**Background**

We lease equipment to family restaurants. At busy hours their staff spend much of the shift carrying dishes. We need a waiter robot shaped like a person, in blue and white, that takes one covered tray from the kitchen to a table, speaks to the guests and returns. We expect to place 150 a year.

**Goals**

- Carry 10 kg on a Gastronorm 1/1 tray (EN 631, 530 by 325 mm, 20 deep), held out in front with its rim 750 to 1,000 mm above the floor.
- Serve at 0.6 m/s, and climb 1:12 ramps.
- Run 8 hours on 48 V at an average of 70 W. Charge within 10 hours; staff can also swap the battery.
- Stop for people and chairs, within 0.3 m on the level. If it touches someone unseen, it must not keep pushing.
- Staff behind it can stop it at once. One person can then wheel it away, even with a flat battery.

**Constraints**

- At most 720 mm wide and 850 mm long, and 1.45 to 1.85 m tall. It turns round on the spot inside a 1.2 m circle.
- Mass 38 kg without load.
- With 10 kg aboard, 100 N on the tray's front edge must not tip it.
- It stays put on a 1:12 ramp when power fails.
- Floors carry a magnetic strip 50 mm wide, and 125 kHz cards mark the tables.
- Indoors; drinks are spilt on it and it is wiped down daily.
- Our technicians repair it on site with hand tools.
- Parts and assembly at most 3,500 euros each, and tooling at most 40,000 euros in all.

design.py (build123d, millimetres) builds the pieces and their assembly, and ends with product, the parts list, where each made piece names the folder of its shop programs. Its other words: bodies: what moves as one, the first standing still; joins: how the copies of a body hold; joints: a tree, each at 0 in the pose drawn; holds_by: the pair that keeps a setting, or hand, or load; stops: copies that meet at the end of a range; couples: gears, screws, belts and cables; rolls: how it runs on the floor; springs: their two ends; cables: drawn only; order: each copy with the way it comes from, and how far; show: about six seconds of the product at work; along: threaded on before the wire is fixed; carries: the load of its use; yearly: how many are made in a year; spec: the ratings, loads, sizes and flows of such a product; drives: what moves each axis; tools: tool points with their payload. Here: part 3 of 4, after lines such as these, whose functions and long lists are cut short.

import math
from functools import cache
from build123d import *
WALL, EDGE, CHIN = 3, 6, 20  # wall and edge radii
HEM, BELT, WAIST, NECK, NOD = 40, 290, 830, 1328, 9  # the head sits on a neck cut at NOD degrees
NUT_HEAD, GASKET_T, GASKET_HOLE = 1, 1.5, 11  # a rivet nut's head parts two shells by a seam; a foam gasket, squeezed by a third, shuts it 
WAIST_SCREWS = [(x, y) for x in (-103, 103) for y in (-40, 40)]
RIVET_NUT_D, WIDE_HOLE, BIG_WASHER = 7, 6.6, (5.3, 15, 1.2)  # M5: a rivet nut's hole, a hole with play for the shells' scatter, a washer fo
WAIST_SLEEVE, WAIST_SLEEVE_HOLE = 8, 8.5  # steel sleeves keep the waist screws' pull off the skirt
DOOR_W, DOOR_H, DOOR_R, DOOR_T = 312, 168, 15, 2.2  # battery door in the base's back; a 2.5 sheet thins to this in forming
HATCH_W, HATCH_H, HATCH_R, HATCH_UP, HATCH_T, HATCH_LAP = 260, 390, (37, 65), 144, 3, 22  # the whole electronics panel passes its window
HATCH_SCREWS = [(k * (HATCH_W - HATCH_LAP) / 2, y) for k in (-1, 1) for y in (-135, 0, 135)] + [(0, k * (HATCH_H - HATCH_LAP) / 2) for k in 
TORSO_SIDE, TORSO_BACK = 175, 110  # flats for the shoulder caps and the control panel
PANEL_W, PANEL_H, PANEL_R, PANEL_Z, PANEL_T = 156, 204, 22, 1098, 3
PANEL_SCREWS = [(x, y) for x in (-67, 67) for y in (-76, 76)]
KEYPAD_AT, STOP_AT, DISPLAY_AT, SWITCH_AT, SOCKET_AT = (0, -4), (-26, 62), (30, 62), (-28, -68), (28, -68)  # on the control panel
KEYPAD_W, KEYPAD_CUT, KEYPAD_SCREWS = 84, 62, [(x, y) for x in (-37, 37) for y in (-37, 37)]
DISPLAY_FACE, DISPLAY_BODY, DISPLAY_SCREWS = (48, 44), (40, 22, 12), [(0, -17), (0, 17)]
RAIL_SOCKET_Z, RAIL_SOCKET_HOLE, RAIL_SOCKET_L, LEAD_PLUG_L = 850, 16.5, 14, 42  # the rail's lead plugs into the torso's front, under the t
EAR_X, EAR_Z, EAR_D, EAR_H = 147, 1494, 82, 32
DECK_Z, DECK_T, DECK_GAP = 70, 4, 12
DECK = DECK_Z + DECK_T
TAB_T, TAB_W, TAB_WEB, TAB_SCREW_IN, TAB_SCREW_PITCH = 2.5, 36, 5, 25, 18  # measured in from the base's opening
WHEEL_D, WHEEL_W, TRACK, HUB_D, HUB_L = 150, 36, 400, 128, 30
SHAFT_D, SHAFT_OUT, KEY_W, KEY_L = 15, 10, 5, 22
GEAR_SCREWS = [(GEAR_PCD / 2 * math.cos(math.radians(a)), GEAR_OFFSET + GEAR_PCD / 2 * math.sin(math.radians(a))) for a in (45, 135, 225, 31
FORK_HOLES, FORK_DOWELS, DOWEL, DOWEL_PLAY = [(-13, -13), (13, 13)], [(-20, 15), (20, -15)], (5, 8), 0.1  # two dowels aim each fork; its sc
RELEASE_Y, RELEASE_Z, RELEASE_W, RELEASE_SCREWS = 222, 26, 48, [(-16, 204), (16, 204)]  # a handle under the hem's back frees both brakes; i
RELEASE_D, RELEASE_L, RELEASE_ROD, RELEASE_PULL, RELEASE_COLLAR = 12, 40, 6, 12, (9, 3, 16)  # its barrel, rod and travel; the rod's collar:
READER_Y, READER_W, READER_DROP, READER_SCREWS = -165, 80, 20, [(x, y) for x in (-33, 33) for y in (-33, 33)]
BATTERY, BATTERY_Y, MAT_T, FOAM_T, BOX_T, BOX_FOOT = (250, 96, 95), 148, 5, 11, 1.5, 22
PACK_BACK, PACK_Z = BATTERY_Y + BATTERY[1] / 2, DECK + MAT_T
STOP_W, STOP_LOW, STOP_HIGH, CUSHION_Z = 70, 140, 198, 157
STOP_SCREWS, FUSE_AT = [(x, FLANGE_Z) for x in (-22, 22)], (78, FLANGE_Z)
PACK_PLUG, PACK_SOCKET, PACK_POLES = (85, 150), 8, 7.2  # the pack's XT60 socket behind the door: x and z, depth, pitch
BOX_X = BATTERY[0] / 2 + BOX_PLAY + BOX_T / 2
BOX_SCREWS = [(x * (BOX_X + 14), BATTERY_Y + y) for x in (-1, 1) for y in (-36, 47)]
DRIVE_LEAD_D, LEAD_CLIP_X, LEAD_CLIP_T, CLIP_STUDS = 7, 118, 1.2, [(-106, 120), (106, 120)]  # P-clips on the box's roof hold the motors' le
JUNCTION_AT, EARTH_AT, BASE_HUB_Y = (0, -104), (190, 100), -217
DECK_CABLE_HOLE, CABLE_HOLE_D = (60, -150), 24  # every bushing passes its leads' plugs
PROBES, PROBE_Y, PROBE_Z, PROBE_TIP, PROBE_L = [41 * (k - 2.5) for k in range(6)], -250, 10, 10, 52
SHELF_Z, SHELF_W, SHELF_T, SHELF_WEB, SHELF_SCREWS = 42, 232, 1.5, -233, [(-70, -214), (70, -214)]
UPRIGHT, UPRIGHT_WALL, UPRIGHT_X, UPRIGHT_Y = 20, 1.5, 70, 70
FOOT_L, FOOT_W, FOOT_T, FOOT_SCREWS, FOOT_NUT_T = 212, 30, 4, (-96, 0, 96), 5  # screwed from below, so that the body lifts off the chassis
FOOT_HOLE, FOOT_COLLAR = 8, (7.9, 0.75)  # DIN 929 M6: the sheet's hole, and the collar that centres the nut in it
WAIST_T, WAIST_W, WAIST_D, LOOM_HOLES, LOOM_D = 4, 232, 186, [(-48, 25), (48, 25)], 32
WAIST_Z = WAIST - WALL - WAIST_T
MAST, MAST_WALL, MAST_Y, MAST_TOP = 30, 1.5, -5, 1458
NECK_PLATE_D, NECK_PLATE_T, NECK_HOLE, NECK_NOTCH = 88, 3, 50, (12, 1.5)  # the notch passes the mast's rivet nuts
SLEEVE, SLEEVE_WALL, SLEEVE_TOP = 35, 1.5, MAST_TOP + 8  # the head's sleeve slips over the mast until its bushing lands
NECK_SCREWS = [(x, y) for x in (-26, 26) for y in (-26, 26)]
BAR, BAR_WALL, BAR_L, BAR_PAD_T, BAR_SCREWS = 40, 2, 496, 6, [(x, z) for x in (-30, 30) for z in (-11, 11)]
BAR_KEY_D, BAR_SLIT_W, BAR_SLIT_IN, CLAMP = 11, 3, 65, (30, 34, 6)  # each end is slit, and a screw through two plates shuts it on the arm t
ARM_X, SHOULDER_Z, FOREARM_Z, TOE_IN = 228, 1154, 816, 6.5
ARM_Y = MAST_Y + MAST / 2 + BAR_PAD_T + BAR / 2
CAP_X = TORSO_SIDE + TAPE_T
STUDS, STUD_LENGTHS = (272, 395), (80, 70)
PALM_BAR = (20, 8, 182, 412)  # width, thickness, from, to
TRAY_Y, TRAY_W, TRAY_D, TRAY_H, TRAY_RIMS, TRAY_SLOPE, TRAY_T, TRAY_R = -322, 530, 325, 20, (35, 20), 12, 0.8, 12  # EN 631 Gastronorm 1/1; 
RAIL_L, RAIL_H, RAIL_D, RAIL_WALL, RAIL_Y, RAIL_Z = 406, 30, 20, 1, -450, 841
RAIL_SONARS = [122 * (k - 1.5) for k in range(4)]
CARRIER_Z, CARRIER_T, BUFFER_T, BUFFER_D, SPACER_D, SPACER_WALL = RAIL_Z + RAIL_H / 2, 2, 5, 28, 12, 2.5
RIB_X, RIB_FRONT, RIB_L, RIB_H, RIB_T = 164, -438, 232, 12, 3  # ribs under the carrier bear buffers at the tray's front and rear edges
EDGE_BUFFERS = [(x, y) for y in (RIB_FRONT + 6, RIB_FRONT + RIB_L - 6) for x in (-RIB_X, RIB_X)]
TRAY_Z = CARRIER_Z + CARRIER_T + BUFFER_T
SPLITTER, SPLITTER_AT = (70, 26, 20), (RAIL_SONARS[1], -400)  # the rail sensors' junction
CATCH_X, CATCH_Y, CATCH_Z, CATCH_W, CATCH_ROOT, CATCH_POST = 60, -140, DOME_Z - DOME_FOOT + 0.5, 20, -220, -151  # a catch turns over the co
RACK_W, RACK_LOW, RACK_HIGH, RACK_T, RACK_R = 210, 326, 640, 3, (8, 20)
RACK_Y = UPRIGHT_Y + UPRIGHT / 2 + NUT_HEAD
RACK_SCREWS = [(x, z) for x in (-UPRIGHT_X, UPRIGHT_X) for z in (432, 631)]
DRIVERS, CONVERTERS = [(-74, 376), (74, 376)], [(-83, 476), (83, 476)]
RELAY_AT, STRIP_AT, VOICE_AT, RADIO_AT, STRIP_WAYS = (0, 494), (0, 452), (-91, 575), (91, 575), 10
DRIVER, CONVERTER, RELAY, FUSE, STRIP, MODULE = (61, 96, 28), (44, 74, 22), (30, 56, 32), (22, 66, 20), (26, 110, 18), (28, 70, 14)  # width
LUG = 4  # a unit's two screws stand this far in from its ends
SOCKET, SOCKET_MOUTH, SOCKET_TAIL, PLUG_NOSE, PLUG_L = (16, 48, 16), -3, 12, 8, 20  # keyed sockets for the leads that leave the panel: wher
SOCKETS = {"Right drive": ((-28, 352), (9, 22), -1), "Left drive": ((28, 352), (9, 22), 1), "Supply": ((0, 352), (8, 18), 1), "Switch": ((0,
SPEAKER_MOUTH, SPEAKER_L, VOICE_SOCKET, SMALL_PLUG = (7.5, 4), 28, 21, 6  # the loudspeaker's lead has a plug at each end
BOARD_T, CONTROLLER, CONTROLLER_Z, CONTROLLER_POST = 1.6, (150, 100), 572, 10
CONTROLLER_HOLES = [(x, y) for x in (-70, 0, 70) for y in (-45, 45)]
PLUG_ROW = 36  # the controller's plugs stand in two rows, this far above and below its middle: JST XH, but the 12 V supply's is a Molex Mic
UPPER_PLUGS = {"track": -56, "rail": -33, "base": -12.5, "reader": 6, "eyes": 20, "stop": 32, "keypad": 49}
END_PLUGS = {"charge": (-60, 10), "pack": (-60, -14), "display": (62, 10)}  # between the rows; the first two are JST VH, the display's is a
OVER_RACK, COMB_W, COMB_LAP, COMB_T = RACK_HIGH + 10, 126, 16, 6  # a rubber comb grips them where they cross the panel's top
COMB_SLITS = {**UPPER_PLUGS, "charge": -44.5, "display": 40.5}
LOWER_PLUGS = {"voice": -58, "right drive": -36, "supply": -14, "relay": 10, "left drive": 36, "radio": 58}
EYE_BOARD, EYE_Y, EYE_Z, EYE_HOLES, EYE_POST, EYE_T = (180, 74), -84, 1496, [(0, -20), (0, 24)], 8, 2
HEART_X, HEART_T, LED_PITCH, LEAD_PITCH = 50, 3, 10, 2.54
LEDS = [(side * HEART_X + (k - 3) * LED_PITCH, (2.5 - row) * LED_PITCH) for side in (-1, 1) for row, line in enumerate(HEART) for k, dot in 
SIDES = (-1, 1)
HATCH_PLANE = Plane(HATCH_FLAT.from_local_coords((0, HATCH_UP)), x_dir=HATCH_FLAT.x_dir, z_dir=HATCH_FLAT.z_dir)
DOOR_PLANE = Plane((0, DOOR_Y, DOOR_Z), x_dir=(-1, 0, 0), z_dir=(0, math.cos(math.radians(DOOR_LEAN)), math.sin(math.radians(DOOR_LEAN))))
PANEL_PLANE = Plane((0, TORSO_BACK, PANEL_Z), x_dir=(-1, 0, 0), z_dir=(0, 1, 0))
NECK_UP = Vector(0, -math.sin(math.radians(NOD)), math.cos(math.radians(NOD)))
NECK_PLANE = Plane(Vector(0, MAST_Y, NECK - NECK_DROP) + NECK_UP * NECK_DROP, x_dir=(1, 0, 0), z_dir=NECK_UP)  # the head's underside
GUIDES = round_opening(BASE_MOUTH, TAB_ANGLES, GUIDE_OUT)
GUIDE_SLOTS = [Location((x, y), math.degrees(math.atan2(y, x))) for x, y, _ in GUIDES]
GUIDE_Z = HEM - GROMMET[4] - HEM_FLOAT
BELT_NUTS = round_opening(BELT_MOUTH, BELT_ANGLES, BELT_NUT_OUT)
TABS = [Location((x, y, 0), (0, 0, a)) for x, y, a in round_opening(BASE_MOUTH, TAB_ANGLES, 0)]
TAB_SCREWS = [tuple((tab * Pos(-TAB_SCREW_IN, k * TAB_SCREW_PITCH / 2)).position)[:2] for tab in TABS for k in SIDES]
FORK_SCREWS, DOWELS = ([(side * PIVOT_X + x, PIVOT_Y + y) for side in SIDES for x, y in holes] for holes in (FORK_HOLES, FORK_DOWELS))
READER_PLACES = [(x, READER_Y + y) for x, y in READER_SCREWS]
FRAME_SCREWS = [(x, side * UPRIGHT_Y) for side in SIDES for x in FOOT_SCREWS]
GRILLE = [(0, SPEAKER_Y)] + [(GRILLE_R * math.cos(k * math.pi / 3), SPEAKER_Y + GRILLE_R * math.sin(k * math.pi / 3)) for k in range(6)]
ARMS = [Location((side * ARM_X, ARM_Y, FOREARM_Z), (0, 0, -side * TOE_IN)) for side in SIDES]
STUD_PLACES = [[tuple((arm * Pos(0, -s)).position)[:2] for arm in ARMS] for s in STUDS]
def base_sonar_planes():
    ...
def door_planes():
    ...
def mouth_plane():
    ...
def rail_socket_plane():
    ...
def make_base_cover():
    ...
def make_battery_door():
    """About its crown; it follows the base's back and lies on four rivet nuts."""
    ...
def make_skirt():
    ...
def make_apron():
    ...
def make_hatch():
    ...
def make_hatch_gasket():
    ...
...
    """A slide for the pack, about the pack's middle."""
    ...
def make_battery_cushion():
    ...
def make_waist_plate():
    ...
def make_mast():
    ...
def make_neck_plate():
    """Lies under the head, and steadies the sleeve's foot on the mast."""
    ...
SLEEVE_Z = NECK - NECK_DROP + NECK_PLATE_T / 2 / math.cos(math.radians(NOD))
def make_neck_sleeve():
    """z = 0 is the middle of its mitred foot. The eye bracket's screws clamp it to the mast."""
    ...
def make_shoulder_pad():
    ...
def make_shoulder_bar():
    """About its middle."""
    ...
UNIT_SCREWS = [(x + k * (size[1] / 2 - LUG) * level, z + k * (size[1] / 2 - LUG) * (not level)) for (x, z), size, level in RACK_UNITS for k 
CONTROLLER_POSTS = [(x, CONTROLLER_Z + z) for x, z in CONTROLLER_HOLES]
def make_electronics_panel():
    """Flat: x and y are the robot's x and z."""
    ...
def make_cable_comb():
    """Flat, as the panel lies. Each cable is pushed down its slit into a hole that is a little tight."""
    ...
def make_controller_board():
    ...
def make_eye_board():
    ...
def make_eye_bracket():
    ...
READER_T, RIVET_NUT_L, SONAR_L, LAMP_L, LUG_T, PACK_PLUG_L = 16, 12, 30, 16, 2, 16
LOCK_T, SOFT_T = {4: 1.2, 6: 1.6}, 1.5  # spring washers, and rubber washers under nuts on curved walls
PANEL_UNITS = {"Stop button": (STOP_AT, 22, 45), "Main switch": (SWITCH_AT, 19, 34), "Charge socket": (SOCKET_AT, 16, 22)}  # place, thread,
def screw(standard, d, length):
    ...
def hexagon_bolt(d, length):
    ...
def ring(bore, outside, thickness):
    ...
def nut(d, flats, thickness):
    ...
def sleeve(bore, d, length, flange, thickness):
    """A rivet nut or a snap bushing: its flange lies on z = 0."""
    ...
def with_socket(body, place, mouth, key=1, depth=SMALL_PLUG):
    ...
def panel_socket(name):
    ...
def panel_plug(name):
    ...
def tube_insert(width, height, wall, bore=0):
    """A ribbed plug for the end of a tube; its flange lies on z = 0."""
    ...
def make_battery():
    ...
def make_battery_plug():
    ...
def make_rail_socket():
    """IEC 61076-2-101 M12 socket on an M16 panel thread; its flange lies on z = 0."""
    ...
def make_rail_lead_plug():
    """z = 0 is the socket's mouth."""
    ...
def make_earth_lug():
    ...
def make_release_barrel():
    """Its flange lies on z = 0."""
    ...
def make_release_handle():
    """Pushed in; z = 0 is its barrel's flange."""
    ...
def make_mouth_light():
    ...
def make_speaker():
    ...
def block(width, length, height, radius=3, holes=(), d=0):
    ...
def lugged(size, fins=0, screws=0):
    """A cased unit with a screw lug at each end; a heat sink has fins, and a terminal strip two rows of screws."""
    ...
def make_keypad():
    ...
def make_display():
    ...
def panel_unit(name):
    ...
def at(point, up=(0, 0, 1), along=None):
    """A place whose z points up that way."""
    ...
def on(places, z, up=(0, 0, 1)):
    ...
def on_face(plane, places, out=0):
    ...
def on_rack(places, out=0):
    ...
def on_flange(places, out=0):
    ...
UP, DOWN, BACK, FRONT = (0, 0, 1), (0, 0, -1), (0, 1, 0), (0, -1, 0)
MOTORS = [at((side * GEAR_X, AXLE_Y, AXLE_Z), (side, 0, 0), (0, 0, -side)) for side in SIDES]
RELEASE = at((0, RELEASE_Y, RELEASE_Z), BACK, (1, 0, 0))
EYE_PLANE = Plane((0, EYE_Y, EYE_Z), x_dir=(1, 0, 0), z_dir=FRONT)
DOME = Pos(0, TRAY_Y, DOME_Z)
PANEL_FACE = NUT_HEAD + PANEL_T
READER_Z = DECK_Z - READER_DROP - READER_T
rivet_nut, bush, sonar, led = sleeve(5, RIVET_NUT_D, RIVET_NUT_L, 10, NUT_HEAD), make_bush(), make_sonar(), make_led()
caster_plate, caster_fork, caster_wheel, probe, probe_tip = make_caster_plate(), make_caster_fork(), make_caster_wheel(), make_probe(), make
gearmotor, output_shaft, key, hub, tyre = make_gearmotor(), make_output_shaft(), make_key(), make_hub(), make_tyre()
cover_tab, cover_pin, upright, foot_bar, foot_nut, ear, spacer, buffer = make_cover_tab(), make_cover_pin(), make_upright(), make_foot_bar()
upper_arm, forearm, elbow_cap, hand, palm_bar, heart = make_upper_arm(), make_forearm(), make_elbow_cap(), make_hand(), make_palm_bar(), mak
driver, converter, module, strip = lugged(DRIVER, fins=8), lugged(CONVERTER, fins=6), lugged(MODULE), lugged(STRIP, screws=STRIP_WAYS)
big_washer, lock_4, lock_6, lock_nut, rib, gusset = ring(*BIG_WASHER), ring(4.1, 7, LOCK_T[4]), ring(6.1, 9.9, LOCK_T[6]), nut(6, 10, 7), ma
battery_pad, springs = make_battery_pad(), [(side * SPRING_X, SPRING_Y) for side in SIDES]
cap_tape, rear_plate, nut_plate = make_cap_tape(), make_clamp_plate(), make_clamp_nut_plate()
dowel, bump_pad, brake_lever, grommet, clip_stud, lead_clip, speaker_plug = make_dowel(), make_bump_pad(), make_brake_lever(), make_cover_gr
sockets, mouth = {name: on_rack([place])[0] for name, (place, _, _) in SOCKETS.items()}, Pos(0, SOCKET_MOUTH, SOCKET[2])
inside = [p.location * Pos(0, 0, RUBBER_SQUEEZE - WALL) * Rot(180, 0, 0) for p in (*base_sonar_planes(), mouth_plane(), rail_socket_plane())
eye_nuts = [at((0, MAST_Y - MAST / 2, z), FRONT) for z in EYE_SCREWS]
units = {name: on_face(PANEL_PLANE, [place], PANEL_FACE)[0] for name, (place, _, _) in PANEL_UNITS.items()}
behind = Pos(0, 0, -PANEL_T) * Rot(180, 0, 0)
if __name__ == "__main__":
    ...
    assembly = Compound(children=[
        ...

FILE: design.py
        *[m * Pos(0, 0, SHAFT_OUT) * tyre for m in MOTORS],  # Tyre
        *[m * Pos(0, 0, SHAFT_OUT + HUB_L) * ring(6.4, 25, 2) for m in MOTORS],  # Wheel washer
        *[m * Pos(0, 0, SHAFT_OUT + HUB_L + 2) * lock_6 for m in MOTORS],  # Wheel lock washer
        *[m * Pos(0, 0, SHAFT_OUT + HUB_L + 2 + LOCK_T[6]) * screw("ISO4762", 6, 16) for m in MOTORS],  # Wheel screw
        make_release_bracket(),  # Release bracket-1
        *[p * screw("ISO7380", 4, 6) for p in on(RELEASE_SCREWS, DECK_Z - TAB_T, DOWN)],  # Release screw
        RELEASE * make_release_barrel(),  # Release barrel-1
        RELEASE * make_release_handle(),  # Release handle-1
        RELEASE * Pos(0, 0, -TAB_T - 6) * nut(RELEASE_D, 18, 6),  # Release nut-1
        *[p * cover_tab for p in TABS],  # Cover tab
        *[p * lock_4 for p in on(TAB_SCREWS, DECK + TAB_T)],  # Tab lock washer
        *[p * screw("ISO4762", 4, 8) for p in on(TAB_SCREWS, DECK + TAB_T + LOCK_T[4])],  # Tab screw
        *[p * cover_pin for p in on(GUIDES, GUIDE_Z)],  # Cover pin
        *[p * screw("ISO7380", 5, 12) for p in on(GUIDES, GUIDE_Z - TAB_T, DOWN)],  # Cover screw
        make_sensor_bracket(),  # Sensor bracket-1
        *[p * lock_4 for p in on(SHELF_SCREWS, DECK + SHELF_T)],  # Bracket lock washer
        *[p * screw("ISO4762", 4, 8) for p in on(SHELF_SCREWS, DECK + SHELF_T + LOCK_T[4])],  # Bracket screw
        *[Pos(x, PROBE_Y, PROBE_Z + PROBE_TIP) * probe for x in PROBES],  # Track sensor
        *[Pos(x, PROBE_Y, PROBE_Z + PROBE_TIP) * probe_tip for x in PROBES],  # Track sensor tip
        *[Pos(x, PROBE_Y, z) * nut(12, 18, 6) for z in (SHELF_Z + SHELF_T, SHELF_Z - 6) for x in PROBES],  # Sensor nut
        Pos(0, READER_Y, READER_Z) * block(READER_W, READER_W, READER_T, 6, READER_SCREWS, 4.5),  # Card reader-1
        *[p * ring(4.3, 8, READER_DROP) for p in on(READER_PLACES, READER_Z + READER_T)],  # Reader spacer
        *[p * screw("ISO4762", 4, 40) for p in on(READER_PLACES, READER_Z, DOWN)],  # Reader screw
        at((0, BASE_HUB_Y, BELT - WALL), DOWN, (1, 0, 0)) * block(*SPLITTER),  # Sensor hub-1
        Pos(*JUNCTION_AT, DECK) * Rot(0, 0, 90) * strip,  # Terminal strip-1
        *[p * screw("ISO4762", 3, 6) for p in on(deck_taps()[3], DECK + LUG_T)],  # Strip screw
        Pos(*EARTH_AT, DECK) * make_earth_lug(),  # Earth lug-1
        Pos(*EARTH_AT, DECK + 0.8) * lock_4,  # Earth lock washer-1
        Pos(*EARTH_AT, DECK + 0.8 + LOCK_T[4]) * screw("ISO4762", 4, 6),  # Earth screw-1
        Pos(0, BATTERY_Y, DECK) * make_battery_mat(),  # Battery mat-1
        Pos(0, BATTERY_Y, PACK_Z) * make_battery(),  # Battery-1
        at((PACK_PLUG[0], PACK_BACK, PACK_PLUG[1]), BACK, (1, 0, 0)) * make_battery_plug(),  # Battery plug-1
        at((0, PACK_BACK + FOAM_T, CUSHION_Z), FRONT, (1, 0, 0)) * make_battery_cushion(),  # Battery cushion-1
        Plane.XZ.offset(-PACK_BACK - FOAM_T - TAB_T).location * make_battery_stop(),  # Battery stop-1
        *[p * rivet_nut for p in on_flange(STOP_SCREWS)],  # Stop rivet nut
        *[p * screw("ISO7380", 5, 12) for p in on_flange(STOP_SCREWS, NUT_HEAD + TAB_T)],  # Stop screw
        on_flange([FUSE_AT])[0] * Rot(0, 0, 90) * lugged(FUSE),  # Fuse holder-1
        *[p * screw("ISO4762", 3, 10) for p in on_flange(FUSE_SCREWS, LUG_T)],  # Fuse screw
        *[p * Rot(180, 0, 0) * nut(3, 5.5, 4) for p in on_flange(FUSE_SCREWS, -BOX_T)],  # Fuse nut
        Pos(0, BATTERY_Y, DECK) * make_battery_box(),  # Battery box-1
        *[p * clip_stud for p in on(CLIP_STUDS, ROOF_Z - BOX_T)],  # Clip stud
        *[at((*place, ROOF_Z), UP, (side, 0, 0)) * lead_clip for side, place in zip(SIDES, CLIP_STUDS)],  # Lead clip
        *[p * nut(4, 7, 5) for p in on(CLIP_STUDS, ROOF_Z + 2 * LEAD_CLIP_T)],  # Clip nut
        *[at((side * (BOX_X - BOX_T / 2), BATTERY_Y, PACK_Z + BATTERY[2] / 2), (-side, 0, 0), BACK) * battery_pad for side in SIDES],  # Battery pad

        *[p * ring(4.3, 9, 0.8) for p in on(BOX_SCREWS, DECK + BOX_T)],  # Box washer
        *[p * lock_4 for p in on(BOX_SCREWS, DECK + BOX_T + 0.8)],  # Box lock washer
        *[p * screw("ISO4762", 4, 8) for p in on(BOX_SCREWS, DECK + BOX_T + 0.8 + LOCK_T[4])],  # Box screw
        *[Pos(0, side * UPRIGHT_Y, DECK) * foot_bar for side in SIDES],  # Foot bar
        *[p * foot_nut for p in on(FRAME_SCREWS, DECK + FOOT_T)],  # Foot nut
        *[Pos(x * UPRIGHT_X, y * UPRIGHT_Y, DECK + FOOT_T) * upright for y in SIDES for x in SIDES],  # Upright
        Pos(0, 0, WAIST_Z) * make_waist_plate(),  # Waist plate-1
        Pos(0, MAST_Y, WAIST_Z + WAIST_T) * make_mast(),  # Mast-1
        *[at((side * MAST / 2, MAST_Y, WAIST_Z + WAIST_T), (side, 0, 0), (0, side, 0)) * gusset for side in SIDES],  # Gusset
        Pos(0, MAST_Y, SLEEVE_TOP) * tube_insert(SLEEVE, SLEEVE, SLEEVE_WALL, 20),  # Mast bushing-1
        at((0, MAST_Y + MAST / 2, SHOULDER_Z), BACK, (1, 0, 0)) * make_shoulder_pad(),  # Shoulder pad-1
        NECK_PLANE.offset(-NUT_HEAD - NECK_PLATE_T).location * make_neck_plate(),  # Neck plate-1
        Pos(0, MAST_Y, SLEEVE_Z) * make_neck_sleeve(),  # Neck sleeve-1
        *[p * lock_6 for p in on(FRAME_SCREWS, DECK_Z, DOWN)],  # Frame lock washer
        *[p * screw("ISO4762", 6, 16) for p in on(FRAME_SCREWS, DECK_Z - LOCK_T[6], DOWN)],  # Frame screw
        *[p * sleeve(LOOM_D - 3, LOOM_D, WAIST_T + 2, LOOM_D + 4, 1.5) for p in on(LOOM_HOLES, WAIST_Z, DOWN)],  # Loom bushing
        *[p * sleeve(CABLE_HOLE_D - 3, CABLE_HOLE_D, DECK_T + 2, CABLE_HOLE_D + 4, 1.5) for p in (at((*DECK_CABLE_HOLE, DECK)), at((0, MAST_Y, WAIST_Z), DOWN))],  # Cable bushing
        Plane.XZ.offset(-RACK_Y - RACK_T).location * make_electronics_panel(),  # Electronics panel-1
        *[p * screw("ISO7380", 5, 12) for p in on_rack(RACK_SCREWS)],  # Rack screw
        *[p * rivet_nut for p in on_rack(RACK_SCREWS, -RACK_T - NUT_HEAD)],  # Rack rivet nut
        Plane.XZ.offset(-RACK_Y - RACK_T - COMB_T).location * make_cable_comb(),  # Cable comb-1
        *[p * driver for p in on_rack(DRIVERS)],  # Motor driver
        on_rack(CONVERTERS)[0] * converter,  # Converter 12 V-1
        on_rack(CONVERTERS)[1] * converter,  # Converter 5 V-1
        on_rack([RELAY_AT])[0] * Rot(0, 0, 90) * lugged(RELAY),  # Drive relay-1
        on_rack([VOICE_AT])[0] * with_socket(module, (0, VOICE_SOCKET, MODULE[2]), SPEAKER_MOUTH),  # Voice module-1
        on_rack([RADIO_AT])[0] * module,  # Radio module-1
        on_rack([STRIP_AT])[0] * Rot(0, 0, 90) * strip,  # Terminal strip-2
        sockets["Right drive"] * panel_socket("Right drive"),  # Right drive socket-1
        sockets["Right drive"] * mouth * panel_plug("Right drive"),  # Right drive plug-1
        sockets["Left drive"] * panel_socket("Left drive"),  # Left drive socket-1
        sockets["Left drive"] * mouth * panel_plug("Left drive"),  # Left drive plug-1
        sockets["Supply"] * panel_socket("Supply"),  # Supply socket-1
        sockets["Supply"] * mouth * panel_plug("Supply"),  # Supply plug-1
        sockets["Switch"] * panel_socket("Switch"),  # Switch socket-1
        sockets["Switch"] * mouth * panel_plug("Switch"),  # Switch plug-1
        on_rack([VOICE_AT], MODULE[2])[0] * Pos(0, VOICE_SOCKET) * speaker_plug,  # Speaker plug-1
        *[p * screw("ISO4762", 3, 5) for p in on_rack(UNIT_SCREWS, LUG_T)],  # Unit screw
        *[p * ring(3, 4.2, CONTROLLER_POST) for p in on_rack(CONTROLLER_POSTS, -RACK_T)],  # Controller standoff
        on_rack([(0, CONTROLLER_Z)], CONTROLLER_POST - RACK_T)[0] * make_controller_board(),  # Controller board-1
        *[p * screw("ISO4762", 3, 6) for p in on_rack(CONTROLLER_POSTS, CONTROLLER_POST - RACK_T + BOARD_T)],  # Controller screw
        make_base_cover(),  # Base cover-1
        *[p.location * sonar for p in base_sonar_planes()],  # Obstacle sensor
        *[p * ring(18, 26, SOFT_T) for p in inside[:3]],  # Sensor washer
        *[p * Pos(0, 0, SOFT_T) * nut(18, 24, 4) for p in inside[:3]],  # Obstacle sensor nut
        *[p.location * rivet_nut for p in door_planes()],  # Door rivet nut
        DOOR_PLANE.location * make_battery_door(),  # Battery door-1
        *[p.offset(NUT_HEAD + DOOR_T).location * screw("ISO7380", 5, 12) for p in door_planes()],  # Door screw
        *[Pos(0, 0, HEM) * p * Rot(180, 0, 0) * grommet for p in GUIDE_SLOTS],  # Cover grommet
        Pos(0, 0, BELT) * make_belt_gasket(),  # Belt gasket-1
        make_skirt(),  # Skirt-1
        make_apron(),  # Apron-1
        *[p * rivet_nut for p in on(BELT_NUTS, BELT + NUT_HEAD, DOWN)],  # Skirt rivet nut
        *[p * big_washer for p in on(BELT_NUTS, BELT - WALL, DOWN)],  # Skirt washer
        *[p * screw("ISO4762", 5, 16) for p in on(BELT_NUTS, BELT - WALL - BIG_WASHER[2], DOWN)],  # Skirt screw
        *[p * rivet_nut for p in on_face(HATCH_PLANE, HATCH_SCREWS)],  # Hatch rivet nut
        HATCH_PLANE.offset(NUT_HEAD).location * make_hatch(),  # Hatch-1
        HATCH_PLANE.offset(NUT_HEAD - GASKET_T).location * make_hatch_gasket(),  # Hatch gasket-1
        *[p * screw("ISO7380", 5, 12) for p in on_face(HATCH_PLANE, HATCH_SCREWS, NUT_HEAD + HATCH_T)],  # Hatch screw
        make_torso(),  # Torso-1
        Pos(0, 0, WAIST) * make_waist_gasket(),  # Waist gasket-1
        rail_socket_plane().location * make_rail_socket(),  # Rail socket-1
        inside[4] * ring(16, 22, SOFT_T),  # Rail socket washer-1
        inside[4] * Pos(0, 0, SOFT_T) * nut(16, 19, 3),  # Rail socket nut-1
        rail_socket_plane().offset(12).location * make_rail_lead_plug(),  # Rail lead plug-1
        *[p * rivet_nut for p in on(WAIST_SCREWS, WAIST + NUT_HEAD, DOWN)],  # Waist rivet nut
        *[p * ring(5.3, WAIST_SLEEVE, WALL) for p in on(WAIST_SCREWS, WAIST - WALL)],  # Waist sleeve
        *[p * screw("ISO4762", 5, 20) for p in on(WAIST_SCREWS, WAIST_Z, DOWN)],  # Waist screw
        *[p * rivet_nut for p in on_face(PANEL_PLANE, PANEL_SCREWS)],  # Panel rivet nut
        PANEL_PLANE.offset(NUT_HEAD).location * make_control_panel(),  # Control panel-1
        PANEL_PLANE.offset(NUT_HEAD - GASKET_T).location * make_panel_gasket(),  # Panel gasket-1
        *[p * screw("ISO7380", 5, 12) for p in on_face(PANEL_PLANE, PANEL_SCREWS, PANEL_FACE)],  # Panel screw
        on_face(PANEL_PLANE, [KEYPAD_AT], PANEL_FACE)[0] * make_keypad(),  # Keypad-1
        *[p * Pos(*KEYPAD_AT) * screw("ISO7380", 3, 6) for p in on_face(PANEL_PLANE, KEYPAD_SCREWS, PANEL_FACE + LUG_T)],  # Keypad screw
        on_face(PANEL_PLANE, [DISPLAY_AT], PANEL_FACE)[0] * make_display(),  # Display-1
        *[p * Pos(*DISPLAY_AT) * screw("ISO7380", 3, 6) for p in on_face(PANEL_PLANE, DISPLAY_SCREWS, PANEL_FACE + LUG_T)],  # Display screw
        units["Stop button"] * panel_unit("Stop button"),  # Stop button-1
        units["Stop button"] * behind * nut(22, 26, 4),  # Stop button nut-1
        units["Main switch"] * panel_unit("Main switch"),  # Main switch-1
        units["Main switch"] * behind * nut(19, 22, 3),  # Main switch nut-1
        units["Charge socket"] * panel_unit("Charge socket"),  # Charge socket-1
        units["Charge socket"] * behind * nut(16, 19, 3),  # Charge socket nut-1
        Pos(0, ARM_Y, SHOULDER_Z) * make_shoulder_bar(),  # Shoulder bar-1
        *[at((side * ARM_X, ARM_Y + BAR / 2, SHOULDER_Z), BACK, (1, 0, 0)) * rear_plate for side in SIDES],  # Clamp plate
        *[at((side * ARM_X, ARM_Y - BAR / 2, SHOULDER_Z), FRONT, (1, 0, 0)) * nut_plate for side in SIDES],  # Clamp nut plate
        *[at((x, ARM_Y - BAR / 2 + BAR_WALL, SHOULDER_Z + z), BACK) * screw("ISO4762", 6, 8) for x, z in BAR_SCREWS],  # Shoulder screw
        Pos(-CAP_X, ARM_Y, SHOULDER_Z) * make_right_shoulder_cap(),  # Right shoulder cap-1
        Pos(CAP_X, ARM_Y, SHOULDER_Z) * make_left_shoulder_cap(),  # Left shoulder cap-1
        *[at((side * TORSO_SIDE, ARM_Y, SHOULDER_Z), (side, 0, 0), BACK) * cap_tape for side in SIDES],  # Cap tape
        ARMS[0] * make_right_arm_tube(),  # Right arm tube-1
        ARMS[1] * make_left_arm_tube(),  # Left arm tube-1
        *[p * Pos(0, 0, -PALM_BAR[1] / 2) * palm_bar for p in ARMS],  # Palm bar
        *[p * upper_arm for p in ARMS],  # Upper arm
        *[p * forearm for p in ARMS],  # Forearm
        *[p * elbow_cap for p in ARMS],  # Elbow cap
        *[p * hand for p in ARMS],  # Hand
        *[at((side * ARM_X, ARM_Y + BAR / 2 + CLAMP[2], SHOULDER_Z), BACK) * screw("ISO4762", 6, 55) for side in SIDES],  # Arm screw
        *[p * spacer for pair in STUD_PLACES for p in on(pair, CARRIER_Z - SPACER_L)],  # Spacer
        Pos(0, TRAY_Y, CARRIER_Z) * make_carrier(),  # Carrier-1
        Pos(0, RAIL_Y, RAIL_Z) * make_rail(),  # Rail-1
        *[at((side * RAIL_L / 2, RAIL_Y, RAIL_Z), (side, 0, 0), BACK) * tube_insert(RAIL_D, RAIL_H, RAIL_WALL) for side in SIDES],  # Rail plug
        *[at((side * RIB_X + RIB_T / 2, RIB_FRONT, CARRIER_Z), (-1, 0, 0), BACK) * rib for side in SIDES],  # Carrier rib
        *[at((x, RAIL_Y - RAIL_D / 2, RAIL_Z), FRONT) * sonar for x in RAIL_SONARS],  # Obstacle sensor
        *[at((x, RAIL_Y + RAIL_D / 2, RAIL_Z), BACK, (1, 0, 0)) * nut(18, 24, 4) for x in RAIL_SONARS],  # Obstacle sensor nut
        at((*SPLITTER_AT, CARRIER_Z), DOWN, (1, 0, 0)) * block(*SPLITTER),  # Sensor hub-2
        *[p * hexagon_bolt(6, STUD_LENGTHS[0]) for p in on(STUD_PLACES[0], CARRIER_Z + CARRIER_T)],  # Wrist stud
        *[p * hexagon_bolt(6, STUD_LENGTHS[1]) for p in on(STUD_PLACES[1], CARRIER_Z + CARRIER_T)],  # Palm stud
        *[p * buffer for pair in (*STUD_PLACES, EDGE_BUFFERS) for p in on(pair, CARRIER_Z + CARRIER_T)],  # Buffer
        Pos(0, TRAY_Y, TRAY_Z) * make_tray(),  # Tray-1
        DOME * make_hood(),  # Hood-1
        DOME * make_lid(),  # Lid-1
        Pos(CATCH_X, 0, 0) * make_catch_bracket(),  # Catch bracket-1
        Pos(CATCH_X, CATCH_Y, CATCH_Z) * make_tray_catch(),  # Tray catch-1
        Pos(CATCH_X, CATCH_Y, CATCH_Z + CARRIER_T) * screw("ISO7380", 4, 10),  # Catch screw-1
        at((CATCH_X, CATCH_Y, CATCH_Z - CARRIER_T), DOWN) * nut(4, 7, 5),  # Catch nut-1
        make_head(),  # Head-1
        *[p * Rot(180, 0, 0) * rivet_nut for p in on_face(NECK_PLANE, NECK_SCREWS)],  # Neck rivet nut
        *[p * Rot(180, 0, 0) * screw("ISO7380", 5, 12) for p in on_face(NECK_PLANE, NECK_SCREWS, -NUT_HEAD - NECK_PLATE_T)],  # Neck screw
        *[at((side * EAR_X, 0, EAR_Z), (side, 0, 0)) * ear for side in SIDES],  # Ear
        mouth_plane().location * make_mouth_light(),  # Mouth light-1
        inside[3] * ring(8, 14, SOFT_T),  # Mouth light washer-1
        inside[3] * Pos(0, 0, SOFT_T) * nut(8, 11, 3),  # Mouth light nut-1
        on_face(NECK_PLANE, GRILLE, WALL)[0] * make_speaker(),  # Speaker-1
        on_face(NECK_PLANE, GRILLE, WALL + SPEAKER_L)[0] * speaker_plug,  # Speaker plug-2
        make_eye_bracket(),  # Eye bracket-1
        *[p * rivet_nut for p in eye_nuts],  # Mast rivet nut
        *[p * Pos(0, 0, NUT_HEAD + SLEEVE_WALL + EYE_T) * screw("ISO7380", 5, 12) for p in eye_nuts],  # Eye bracket screw
        *[p * ring(3, 4.2, EYE_POST) for p in on_face(EYE_PLANE, EYE_HOLES, -EYE_POST)],  # Eye standoff
        EYE_PLANE.location * make_eye_board(),  # Eye board-1
        *[p * led for p in on_face(EYE_PLANE, LEDS, BOARD_T)],  # Eye LED
        *[p * screw("ISO4762", 3, 6) for p in on_face(EYE_PLANE, EYE_HOLES, BOARD_T)],  # Eye board screw
        *[p * heart for p in on_face(EYE_PLANE, [(side * HEART_X, 0) for side in SIDES], BOARD_T + 1)],  # Heart
        make_visor_bead(),  # Visor bead-1
        make_visor(),  # Visor-1
        make_scarf(),  # Scarf-1
    ])

# ---- The product ----
BLUE, WHITE, BLACK, STEEL, STRONG_STEEL = "#2f44b2 paint", "white paint", "black paint", "mild steel S235", "structural steel S355"
MADE = {
    ("PA6", BLUE): ["Base cover", "Left shoulder cap", "Right shoulder cap", "Forearm"],
    ("PA6", WHITE): ["Skirt", "Torso", "Upper arm", "Hand"],
    ("ABS", BLUE): ["Apron", "Battery door"],
    ("ABS", "white plastic"): ["Hatch", "Battery mat"],
    ("PA12", BLUE): ["Ear", "Elbow cap"],
    ("acrylic", "#8c0a14 clear"): ["Visor"],
    ("acrylic", "#ff2a2a plastic"): ["Heart"],
    (STEEL, BLACK): ["Chassis plate", "Cover tab", "Sensor bracket", "Release bracket", "Battery stop", "Foot bar", "Upright", "Neck plate", "Neck sleeve"],
    (STRONG_STEEL, BLACK): ["Waist plate", "Gusset", "Mast", "Shoulder pad", "Shoulder bar", "Clamp plate", "Clamp nut plate", "Left arm tube", "Right arm tube", "Palm bar"],
    (STRONG_STEEL, "zinc steel"): ["Left swing arm", "Right swing arm"],
    (STEEL, "zinc steel"): ["Pivot fork"],
    ("free-cutting steel 11SMnPb30", "zinc steel"): ["Pivot pin", "Spring post", "Cover pin"],
    ("phosphor bronze", "bronze"): ["Bush"],
    ("spring steel", "blackened steel"): ["Spring"],
    ("stainless steel 304", "stainless steel"): ["Carrier", "Carrier rib", "Catch bracket", "Tray catch", "Rail", "Spacer"],
    ("aluminium 6061-T6", "aluminium"): ["Hub"],
    ("aluminium 5052-H32", "aluminium"): ["Electronics panel", "Eye bracket", "Battery box", "Control panel"],
    ("rubber NR", "black rubber"): ["Tyre", "Stop pad", "Bump pad", "Cable comb"],
    ("silicone", "grey rubber"): ["Buffer"],
    ("foam", "dark grey foam"): ["Battery cushion", "Battery pad", "Belt gasket", "Waist gasket", "Hatch gasket", "Panel gasket", "Cap tape"],
    ("FR4", "green plastic"): ["Controller board"],
    ("FR4", "black plastic"): ["Eye board"],
}
# A machine screw that has no lock nut or spring washer is bought with a nylon locking patch
STANDARD = {
    "ISO4762 M6x8": ["Shoulder screw"],
    "ISO4762 M6x16": ["Fork screw", "Post screw", "Wheel screw", "Frame screw"],
    "ISO4762 M6x55": ["Arm screw"],
    "ISO4762 M5x16": ["Skirt screw"],
    "ISO4762 M5x20": ["Waist screw"],
    "ISO4762 M4x6": ["Earth screw"],
    "ISO4762 M4x8": ["Tab screw", "Bracket screw", "Box screw"],
    "ISO4762 M4x40": ["Reader screw"],
    "ISO4762 M3x5": ["Unit screw"],
    "ISO4762 M3x6": ["Strip screw", "Controller screw", "Eye board screw"],
    "ISO4762 M3x10": ["Fuse screw"],
    f"ISO4017 M6x{STUD_LENGTHS[0]}": ["Wrist stud"],
    f"ISO4017 M6x{STUD_LENGTHS[1]}": ["Palm stud"],
    "ISO7380 M6x16": ["Caster screw", "Motor screw"],
    "ISO7380 M5x12": ["Cover screw", "Door screw", "Hatch screw", "Panel screw", "Rack screw", "Eye bracket screw", "Stop screw", "Neck screw"],
    "ISO7380 M4x6": ["Release screw"],
    "ISO7380 M4x10": ["Catch screw"],
    "ISO7380 M3x6": ["Keypad screw", "Display screw"],
    "ISO4035 M12x1": ["Sensor nut", "Release nut"],
    "ISO7040 M6": ["Caster nut", "Fork nut"],
    "ISO10511 M4": ["Clip nut", "Catch nut"],
    "ISO10511 M3": ["Fuse nut"],
    f"ISO2338 {DOWEL[0]}x{DOWEL[1]}": ["Fork dowel"],
    "STUD M4x10": ["Clip stud"],
    "ISO7089 M4": ["Box washer"],
    "DIN6799 8": ["Pin clip"],
    f"STANDOFF M3x{CONTROLLER_POST}": ["Controller standoff"],
    f"STANDOFF M3x{EYE_POST}": ["Eye standoff"],
}
GEARMOTOR = "brushless gear motor 48 V 60 W 3000 rpm, 30:1, with Hall sensors and a spring-applied brake of 0.06 N m, released by 48 V 3 W or by a hand lever with microswitch"
PULL_CABLE = "twin pull cable with T-handle, M12x1 barrel, held in and out by a detent"
COVER = "roll-top food cover, Gastronorm 1/1, moulded polycarbonate"
CASTER = "swivel plate caster, 50 mm polyurethane wheel, ball bearings, 40 kg"
TRACK_SENSOR = "magnetic track sensor M12x1, NPN open collector, 12 V 10 mA"


def bought(name, finish, material, grams, *threads):
    """threads: (male, d, pitch, from, to)."""
    return {"bought": name, "finish": finish, "material": material, "grams": grams, "threads": [{"male": male, "d": d, "pitch": pitch, "from": a, "to": b} for male, d, pitch, a, b in threads]}


def axial(male, d, pitch, start, end, x=0, y=0):
    return male, d, pitch, [x, y, start], [x, y, end]


BOUGHT = {
    "Gearmotor": bought(GEARMOTOR, "dark grey paint", "aluminium", 1830, *[axial(False, 6, 1, 0, -14, x, y) for x, y in GEAR_SCREWS]),
    "Output shaft": bought(GEARMOTOR, "steel", "steel", 130, axial(False, 6, 1, SHAFT_OUT + HUB_L - 2, SHAFT_OUT + HUB_L - 18)),
    "Brake lever": bought(GEARMOTOR, "zinc steel", "steel", 8),
    "Release barrel": bought(PULL_CABLE, "zinc steel", "steel", 32, axial(True, RELEASE_D, 1, 0, -RELEASE_L)),
    "Release handle": bought(PULL_CABLE, "red plastic", "steel", 17),
    "Lead clip": bought("nylon P-clip for a 7 cable, M4", "black plastic", "PA6", 1),
    **{f"{name} {half}": bought(f"keyed latching {half}, {poles}", "white plastic", "PA6", grams) for half, grams in (("socket", 14), ("plug", 7)) for name, poles in (
        ("Right drive", "12 poles, 8 A, code A"), ("Left drive", "12 poles, 8 A, code B"), ("Supply", "3 poles, 15 A"), ("Switch", "2 poles, 15 A"))},
    "Speaker plug": bought("JST XH plug, 2 poles, 3 A", "white plastic", "PA6", 0.3),
    "Key": bought("parallel key DIN 6885 A 5x5x22", "steel", "steel", 4),
    "Foot nut": bought("hexagon weld nut DIN 929 M6", "steel", "steel", 3, axial(False, 6, 1, -FOOT_COLLAR[1], FOOT_NUT_T)),
    **{f"{place} lock washer": bought("spring washer DIN 7980, 6", "zinc steel", "steel", 0.6) for place in ("Post", "Wheel", "Frame")},
    **{f"{place} lock washer": bought("spring washer DIN 7980, 4", "zinc steel", "steel", 0.2) for place in ("Tab", "Bracket", "Box", "Earth")},
    "Skirt washer": bought("large washer 5.3 x 15 x 1.2, DIN 9021", "zinc steel", "steel", 1.5),
    "Waist sleeve": bought("steel spacer 8 x 5.3 x 3", "zinc steel", "steel", 0.7),
    "Wheel washer": bought("large washer 6.4 x 25 x 2", "zinc steel", "steel", 7),
    "Caster plate": bought(CASTER, "zinc steel", "steel", 100),
    "Caster fork": bought(CASTER, "zinc steel", "steel", 80),
    "Caster wheel": bought(CASTER, "black plastic", "polyurethane", 45),
    "Track sensor": bought(TRACK_SENSOR, "nickel", "brass", 25, axial(True, 12, 1, 0, PROBE_L)),
    "Track sensor tip": bought(TRACK_SENSOR, "#e8821e plastic", "PBT", 2),
    "Obstacle sensor": bought("ultrasonic ranging sensor M18x1, 50 to 1000 mm, trigger input, NPN echo-time output, 12 V 15 mA", "black plastic", "PBT", 14, axial(True, 18, 1, 0, -SONAR_L)),
    "Obstacle sensor nut": bought("panel nut M18x1", "black plastic", "PA6", 1, axial(False, 18, 1, 0, 4)),
    "Sensor washer": bought("rubber washer 18 x 26 x 1.5", "black rubber", "rubber", 0.5),
    "Sensor hub": bought("4-way M8 sensor splitter box, 4 poles, self-adhesive", "black plastic", "PBT", 30),
    "Card reader": bought("RFID card reader 125 kHz, 3.3 V serial, 12 V 60 mA", "black plastic", "ABS", 90),
    "Reader spacer": bought("nylon spacer 8 x 4.3 x 20", "white plastic", "PA6", 1),
    "Battery": bought("lithium battery pack 48 V 12 Ah with protection board and thermistor, a handle, and one XT60 port for load and charge", "#2a6fc0 plastic", "PVC", 4200),
    "Battery plug": bought("XT60 plug, 30 A", "yellow plastic", "PA6", 4),
    "Earth lug": bought("ring terminal M4", "tin", "copper", 1),
    "Motor driver": bought("brushless motor driver 48 V 5 A with Hall inputs, electric brake, enable input and a current monitor output of 1 V/A", "black paint", "aluminium", 190),
    "Converter 12 V": bought("DC-DC converter 48 V to 12 V 3 A", "aluminium", "aluminium", 90),
    "Converter 5 V": bought("DC-DC converter 48 V to 5 V 3 A", "aluminium", "aluminium", 90),
    "Drive relay": bought("power relay, 12 V coil, two contacts 60 V DC 10 A", "black plastic", "PBT", 45),
    "Fuse holder": bought("fuse holder with 10 A 58 V blade fuse", "black plastic", "PBT", 20),
    "Terminal strip": bought("terminal strip, 10 ways, 15 A, with jumper combs", "black plastic", "PBT", 55),
    "Voice module": bought("voice playback module with amplifier, 5 V 3 W", "blue plastic", "ABS", 25),
    "Radio module": bought("2.4 GHz serial radio module 5 V 0.5 W", "blue plastic", "ABS", 25),
    "Keypad": bought("4 x 4 matrix keypad, panel mount", "stainless steel", "stainless steel", 90),
    "Display": bought("OLED display 128 x 64 in a panel bezel, I2C, 3.3 V 30 mA", "black plastic", "ABS", 15),
    "Rail socket": bought("M12 panel socket, 8 poles, M16x1.5, with lead", "nickel", "brass", 18, axial(True, 16, 1.5, 0, -RAIL_SOCKET_L), axial(False, 12, 1, 12, 4)),
    "Rail socket nut": bought("panel nut M16x1.5", "nickel", "brass", 3, axial(False, 16, 1.5, 0, 3)),
    "Rail socket washer": bought("rubber washer 16 x 22 x 1.5", "black rubber", "rubber", 0.3),
    "Rail lead plug": bought("M12 plug, 8 poles, moulded on its lead", "black plastic", "polyurethane", 12, axial(True, 12, 1, 0, -7)),
    "Stop button": bought("emergency stop switch 22 mm, latching mushroom, normally closed, 10 A", "red plastic", "PA6", 40, axial(True, 22, 1, 0, -14)),
    "Main switch": bought("latching power switch 19 mm, 60 V DC 15 A", "stainless steel", "stainless steel", 25, axial(True, 19, 1, 0, -14)),
    "Charge socket": bought("GX16 charge socket, 3 shrouded female contacts, 60 V 5 A", "nickel", "zinc", 12, axial(True, 16, 1, 0, -10)),
    "Stop button nut": bought("panel nut M22x1", "black plastic", "PA6", 2, axial(False, 22, 1, 0, 4)),
    "Main switch nut": bought("panel nut M19x1", "nickel", "brass", 3, axial(False, 19, 1, 0, 3)),
    "Charge socket nut": bought("panel nut M16x1", "nickel", "brass", 3, axial(False, 16, 1, 0, 3)),
    "Mouth light": bought("green LED indicator lamp 8 mm, 12 V 15 mA", "#35c46a plastic", "PC", 2, axial(True, 8, 0.75, 0, -LAMP_L)),
    "Mouth light nut": bought("panel nut M8x0.75", "nickel", "brass", 1, axial(False, 8, 0.75, 0, 3)),
    "Mouth light washer": bought("rubber washer 8 x 14 x 1.5", "black rubber", "rubber", 0.2),
    "Speaker": bought("loudspeaker 50 mm 4 ohm 3 W", "black plastic", "steel", 45),
    "Eye LED": {"bought": "LED 5", "finish": "#ff2020 plastic"},
    "Loom bushing": bought("nylon snap bushing for a 32 hole", "black plastic", "PA6", 1.5),
    "Cable bushing": bought("nylon snap bushing for a 24 hole", "black plastic", "PA6", 1),
    "Cover grommet": bought("oval push-in rubber grommet for a 14 x 22 slot, bore 10 x 18", "black rubber", "rubber", 1),
    "Mast bushing": bought("ribbed bushing for tube 35 x 35 x 1.5", "black plastic", "LDPE", 5),
    "Rail plug": bought("ribbed plug for tube 30 x 20 x 1", "black plastic", "LDPE", 3),
    "Hood": bought(COVER, "clear", "PC", 540),
    "Lid": bought(COVER, "clear", "PC", 380),
    "Tray": bought("deep-drawn stainless serving tray, Gastronorm 1/1, 530 x 325 x 20", "stainless steel", "stainless steel 304", 1180),
    "Visor bead": bought("EPDM glazing strip for a 3 wall and a 2 pane, 0.75 m", "black rubber", "rubber", 32),
    "Scarf": bought("polyester neckerchief 500 x 500", "#6b3590 fabric", "fabric", 25),
    **{f"{place} rivet nut": bought("flat-head rivet nut M5", "zinc steel", "steel", 2, axial(False, 5, 0.8, NUT_HEAD, -RIVET_NUT_L)) for place in ("Door", "Skirt", "Hatch", "Waist", "Panel", "Rack", "Mast", "Neck", "Stop")},
}
HANDS = ("Right", "Left")  # the robot's own: its right side is -x


def copies(name, last, first=1):
    return [f"{name}-{k}" for k in range(first, last + 1)]


def joined(names, other, how):
    return [[name, other, how] for name in names]


def put(names, way=None, travel=40, **more):
    step = {"put": [names] if isinstance(names, str) else names, **more}
    return {**step, "from": list(way), "travel": travel} if way else step


def group(name, steps, way=None, travel=40, **more):
    return [{"group": name, "steps": steps}, put("@" + name, way, travel, **more)]


def drive_order(k):
    side, hand = SIDES[k - 1], HANDS[k - 1]
    out, inward = (side, 0, 0), (-side, 0, 0)
    return [
        put(f"Stop pad-{k}", UP, 20),
        *group(f"drive {k}", [
            put(f"{hand} swing arm-1"),
            put(f"Bush-{2 * k - 1}", (-1, 0, 0), 15),
            put(f"Bush-{2 * k}", (1, 0, 0), 15),
            put([f"Gearmotor-{k}", f"Output shaft-{k}", f"Brake lever-{k}"], inward, 60),
            put(copies("Motor screw", 4 * k, 4 * k - 3), out),
            put(f"Key-{k}", (0, 0, -side), 15),
            *group(f"wheel {k}", [put(f"Hub-{k}"), put(f"Tyre-{k}", in_place="poured")], out, 60),  # the rubber is pressed and cured on the hub
            put(f"Wheel washer-{k}", out),
            put(f"Wheel lock washer-{k}", out),
            put(f"Wheel screw-{k}", out),
        ], UP, 160),
        put(f"Pivot pin-{k}", out, 110),
        put(f"Pin clip-{k}", UP),
        put(f"Spring-{k}", UP, 70),
        *group(f"post {k}", [put(f"Spring post-{k}"), put(f"Bump pad-{k}", DOWN, 60)], UP, 110),
        put(f"Post lock washer-{k}", DOWN),
        put(f"Post screw-{k}", DOWN),
    ]


def cap_order(k):
    side, hand = SIDES[k - 1], HANDS[k - 1]
    return group(f"cap {k}", [put(f"{hand} shoulder cap-1"), put(f"Cap tape-{k}", (-side, 0, 0))], (side, 0, 0), 100)


def arm_order(k):
    side, hand = SIDES[k - 1], HANDS[k - 1]
    ahead = (-side * math.sin(math.radians(TOE_IN)), -math.cos(math.radians(TOE_IN)), 0)
    return [
        *group(f"arm {k}", [
            put(f"{hand} arm tube-1"),
            put(f"Palm bar-{k}", ahead, 60),
            put(f"Forearm-{k}", ahead, 430),
            put(f"Elbow cap-{k}", [-v for v in ahead], 60),
            put(f"Upper arm-{k}", UP, 360),
            put(f"Hand-{k}", ahead, 180),
        ], path=[[0, 0, -100], [side * 250, 0, 0]]),
        put(f"Arm screw-{k}", BACK, 100),
    ]


OUT_OF_HEAD = [0, -300, 0]
ORDER = [
    put("Chassis plate-1"),
    put(copies("Fork dowel", len(DOWELS)), UP),
    put(copies("Pivot fork", 2), UP),
    put(copies("Fork screw", 4), UP, 60),
    put(copies("Fork nut", 4), DOWN),
    *[put([f"Caster plate-{k}", f"Caster fork-{k}", f"Caster wheel-{k}"], DOWN, 80) for k in range(1, 5)],
    put(copies("Caster screw", 16), UP),
    put(copies("Caster nut", 16), DOWN, 80),
    *drive_order(1),
    *drive_order(2),
    *group("release", [put("Release bracket-1"), put(["Release barrel-1", "Release handle-1"], BACK, 50), put("Release nut-1", FRONT, 50)], DOWN),
    put(copies("Release screw", 2), DOWN, 70),
    put(copies("Cover tab", len(TABS)), UP, 60),
    put(copies("Tab lock washer", len(TAB_SCREWS)), UP),
    put(copies("Tab screw", len(TAB_SCREWS)), UP),
    put(copies("Cover pin", len(GUIDES)), UP),
    put(copies("Cover screw", len(GUIDES)), DOWN),
    *group("track", [
        put("Sensor bracket-1"),
        *[put([f"Track sensor-{k}", f"Track sensor tip-{k}"], UP, 80) for k in range(1, 7)],
        put(copies("Sensor nut", 6), UP, 50),
        put(copies("Sensor nut", 12, 7), DOWN, 50),
    ], UP, 80),
    put(copies("Bracket lock washer", 2), UP),
    put(copies("Bracket screw", 2), UP),
    put(copies("Reader spacer", 4), DOWN, 80),
    put("Card reader-1", DOWN, 60),
    put(copies("Reader screw", 4), DOWN, 60),
    put(["Terminal strip-1", "Earth lug-1", "Cable bushing-1"], UP, 90),
    put([*copies("Strip screw", 2), "Earth lock washer-1"], UP, 90),
    put("Earth screw-1", UP, 90),
    put("Battery mat-1", UP, 90),
    *group("battery box", [
        put("Battery box-1"),
        put(copies("Clip stud", 2), DOWN, 120),
        put(copies("Battery pad", 2), BACK, 100),
        put([*copies("Stop rivet nut", 2), "Fuse holder-1"], BACK),
        put(copies("Fuse screw", 2), BACK),
        put(copies("Fuse nut", 2), FRONT),
    ], UP, 130),
    put(copies("Box washer", 4), UP, 130),
    put(copies("Box lock washer", 4), UP, 130),
    put(copies("Box screw", 4), UP, 130),
    put(copies("Lead clip", 2), UP),
    put(copies("Clip nut", 2), UP),

    *group("body", [  # built on a stand, open below, and then set on the chassis
        put("Waist plate-1"),
        put(copies("Upright", 4), DOWN),
        *[step for k in (1, 2) for step in group(f"foot {k}", [put(f"Foot bar-{k}"), put(copies("Foot nut", 3 * k, 3 * k - 2), UP)], DOWN)],
        put("Mast-1", UP),
        *[put(f"Gusset-{k}", (side, 0, 0)) for k, side in enumerate(SIDES, 1)],
        put("Shoulder pad-1", BACK),
        put([*copies("Loom bushing", 2), "Cable bushing-2"], DOWN, 800),
        put(copies("Rack rivet nut", 4), BACK),
        put(copies("Mast rivet nut", 2), FRONT),
        *group("skirt", [
            put("Skirt-1"),
            put(copies("Skirt rivet nut", 6), DOWN),
            put(copies("Hatch rivet nut", len(HATCH_SCREWS)), tuple(HATCH_PLANE.z_dir)),
            put("Apron-1", FRONT, 220),
            put("Waist gasket-1", UP),
        ], UP, 1200),
        put(copies("Waist sleeve", 4), UP),
        *group("torso", [
            put("Torso-1"),
            put(copies("Waist rivet nut", 4), DOWN),
            put(copies("Panel rivet nut", 4), BACK),
            put("Rail socket-1", tuple(rail_socket_plane().z_dir)),
            *[put(name, path=[list(rail_socket_plane().z_dir * -60), [0, 0, -60]]) for name in ("Rail socket washer-1", "Rail socket nut-1")],
        ], UP, 670),
        put(copies("Waist screw", 4), DOWN, 780),
        *group("base cover", [
            put("Base cover-1"),
            put(copies("Cover grommet", len(GUIDES)), DOWN),
            *[put(f"Door rivet nut-{k}", tuple(plane.z_dir)) for k, plane in enumerate(door_planes(), 1)],
            *[step for k, plane in enumerate(base_sonar_planes(), 1) for step in (
                put(f"Obstacle sensor-{k}", tuple(plane.z_dir), 50),
                *[put(f"{name}-{k}", path=[list(plane.z_dir * -60), [0, 0, -200]]) for name in ("Sensor washer", "Obstacle sensor nut")],
            )],
            put("Sensor hub-1", DOWN, 270),
            put("Belt gasket-1", UP),
        ], DOWN, 260),
        put(copies("Skirt washer", 6), DOWN, 270),
        put(copies("Skirt screw", 6), DOWN, 280),
    ], UP, 200),
    put(copies("Frame lock washer", 6), DOWN, 80),
    put(copies("Frame screw", 6), DOWN, 80),
    *group("electronics", [
        put("Electronics panel-1"),
        put(copies("Controller standoff", len(CONTROLLER_HOLES)), FRONT),
        put([*copies("Motor driver", 2), "Converter 12 V-1", "Converter 5 V-1", "Drive relay-1", "Voice module-1", "Radio module-1", "Terminal strip-2", *[f"{name} socket-1" for name in SOCKETS]], BACK),
        put(copies("Unit screw", len(UNIT_SCREWS)), BACK),
        put(["Controller board-1", "Cable comb-1"], BACK),
        put(copies("Controller screw", len(CONTROLLER_HOLES)), BACK),
    ], BACK, 200),  # through the hatch
    put(copies("Rack screw", 4), BACK, 200),
    *group("shoulder bar", [put("Shoulder bar-1"), put(copies("Clamp plate", 2), BACK), put(copies("Clamp nut plate", 2), FRONT)], path=[[0, CLAMP[2] + 1, 0], [-440, 0, 0]]),
    put(copies("Shoulder screw", 4), BACK, 140),
    *cap_order(1),
    *cap_order(2),
    *group("controls", [
        put("Control panel-1"),
        put("Panel gasket-1", FRONT),
        put(["Keypad-1", "Display-1", *[f"{name}-1" for name in PANEL_UNITS]], BACK, 60),
        put([f"{name} nut-1" for name in PANEL_UNITS], FRONT, 60),
        put([*copies("Keypad screw", 4), *copies("Display screw", 2)], BACK),
    ], BACK, 70),
    put(copies("Panel screw", 4), BACK),
    put([f"{name} plug-1" for name in SOCKETS], BACK, 120),  # through the hatch
    *arm_order(1),
    *arm_order(2),
    put(copies("Spacer", 4), UP, 60),
    *group("carrier", [
        put("Carrier-1"),
        put(["Rail-1", *copies("Carrier rib", 2), "Catch bracket-1"], DOWN),
        *[put(f"Rail plug-{k}", (side, 0, 0)) for k, side in enumerate(SIDES, 1)],
        put(copies("Obstacle sensor", 7, 4), FRONT),
        put(copies("Obstacle sensor nut", 7, 4), path=[[0, 11, 0], [0, 0, -60]]),
        put("Sensor hub-2", DOWN),
    ], UP, 60),
    put([*copies("Wrist stud", 2), *copies("Palm stud", 2)], UP, 100),
    put(copies("Buffer", 8), UP),
    put("Rail lead plug-1", path=[list(rail_socket_plane().z_dir * 12), [0, 0, 60], [0, -400, 0]]),
    *group("head", [
        put("Head-1"),
        *[put(f"Ear-{k + 1}", (side, 0, 0)) for k, side in enumerate(SIDES)],
        put("Mouth light-1", tuple(mouth_plane().z_dir)),
        *[put(name, path=[list(mouth_plane().z_dir * -50), [0, 0, 110], OUT_OF_HEAD]) for name in ("Mouth light washer-1", "Mouth light nut-1")],
        put("Speaker-1", path=[[0, 0, 140], OUT_OF_HEAD]),
        put(copies("Neck rivet nut", 4), tuple(-NECK_UP)),
        *group("neck", [put("Neck plate-1"), put("Neck sleeve-1", UP), put("Mast bushing-1", UP)], DOWN, 170),
        put(copies("Neck screw", 4), tuple(-NECK_UP)),
    ], UP, 200),
    put("Speaker plug-1", BACK, 120),
    put("Speaker plug-2", path=[list(NECK_UP * 15), [0, 0, 110], OUT_OF_HEAD]),
    *group("eye bracket", [put("Eye bracket-1"), put(copies("Eye standoff", 2), BACK)], FRONT, 200),
    put(copies("Eye bracket screw", 2), FRONT, 200),
    *group("eyes", [put("Eye board-1"), put(copies("Eye LED", len(LEDS)), FRONT, 20), put(copies("Heart", 2), FRONT, 20)], FRONT, 130),
    put(copies("Eye board screw", 2), FRONT, 130),
    *group("visor", [put("Visor-1"), put("Visor bead-1", in_place="wound")], FRONT, 120),
    put("Battery-1", BACK, 200),  # through the door, as it is changed later
    put("Battery plug-1", BACK, 100),
    *group("battery stop", [put("Battery stop-1"), put("Battery cushion-1", FRONT)], BACK, 100),
    put(copies("Stop screw", 2), BACK, 100),
    put("Battery door-1", BACK, 60),
    *[put(f"Door screw-{k}", tuple(plane.z_dir)) for k, plane in enumerate(door_planes(), 1)],
    *group("hatch", [put("Hatch-1"), put("Hatch gasket-1", tuple(-HATCH_PLANE.z_dir))], tuple(HATCH_PLANE.z_dir)),
    put(copies("Hatch screw", len(HATCH_SCREWS)), tuple(HATCH_PLANE.z_dir)),
    put("Tray-1", UP),
    put(["Hood-1", "Lid-1"], UP, 30),
    put("Tray catch-1", UP),
    put("Catch screw-1", UP),
    put("Catch nut-1", path=[[0, 0, -10], [300, 0, 0]]),  # in over the left forearm, then up
    put("Scarf-1", in_place="tied"),
]


# ---- Cables ----
RED, DARK, GREY = "red rubber", "black rubber", "grey rubber"
RACK_FACE, LANE = RACK_Y + RACK_T, 6  # cables pass a loom bushing in its middle, or LANE off it both ways


def cable(d, finish, corners, first="frame", last="frame"):
    """A cable along straight legs, with round bends at its corners, from the body first to the body last."""
    corners = [Vector(*p) for p in corners]
    legs = [b - a for a, b in zip(corners, corners[1:])]
    ways = [leg.normalized() for leg in legs]
    turns = [0, *(math.tan(math.radians(a.get_angle(b)) / 2) for a, b in zip(ways, ways[1:])), 0]
    room = [leg.length / max(a + b, 0.01) for leg, a, b in zip(legs, turns, turns[1:])]
    points = [(corners[0], ways[0])]
    for k in range(1, len(legs)):
        reach = turns[k] * min(5 * d, 0.95 * room[k - 1], 0.95 * room[k])
        points += [(corners[k] - ways[k - 1] * reach, ways[k - 1]), (corners[k] + ways[k] * reach, ways[k])]
    points.append((corners[-1], ways[-1]))
    bodies = [first, *["frame"] * (len(points) - 2), last]
    return {"d": d, "finish": finish, "through": [[body, [round(v, 2) for v in p], [round(v, 4) for v in way]] for body, (p, way) in zip(bodies, points)]}


def rack(x, z, out):
    return x, RACK_FACE + out, z


def lid_of(place, size, x=0, z=0):
    """A terminal on top of a unit on the electronics panel."""
    return rack(place[0] + x, place[1] + z, size[2])


def raised(point, out):
    return rack(point[0], point[2], out)


def hop(a, b, out):
    return [a, raised(a, out), raised(b, out), b]


def strip_way(k):
    return (k - (STRIP_WAYS + 1) / 2) * (STRIP[1] - 4 * LUG) / STRIP_WAYS


def terminal(k, row):
    return rack(STRIP_AT[0] + strip_way(k), STRIP_AT[1] + row * STRIP[0] / 4, STRIP[2] - 3)


def plug(name):
    x, z = END_PLUGS.get(name) or ((UPPER_PLUGS[name], PLUG_ROW) if name in UPPER_PLUGS else (LOWER_PLUGS[name], -PLUG_ROW))
    return rack(x, CONTROLLER_Z + z, CONTROLLER_POST - RACK_T + BOARD_T)


def plug_back(name, z=0, out=0):
    """Where a lead leaves one of the keyed plugs."""
    x, middle = SOCKETS[name][0]
    return rack(x, middle + SOCKET_MOUTH + z, SOCKET[2] + PLUG_L + out)


def socket_tail(name, x=0):
    return lid_of(SOCKETS[name][0], SOCKET, x, SOCKET_TAIL)


def over_to(name, x=None, y=55):
    """From in front of the electronics panel, through the comb on its top edge and into one of the controller's plugs."""
    slit, end, out = COMB_SLITS[name], plug(name), 36 if name in END_PLUGS else 28
    start = [(slit, y, OVER_RACK)] if x is None else [(x, y, OVER_RACK), (slit, RACK_Y - 15, OVER_RACK)]
    return [*start, rack(slit, OVER_RACK, out), raised(end, out), end]


def lane(hole, x, y, z):
    return LOOM_HOLES[hole][0] + x * LANE, LOOM_HOLES[hole][1] + y * LANE, z


def behind_panel(name, x=0, ahead=0):
    """The terminals of a unit on the control panel."""
    (u, v), _, length = PANEL_UNITS[name]
    return x - u, TORSO_BACK + PANEL_FACE - length - ahead, PANEL_Z + v
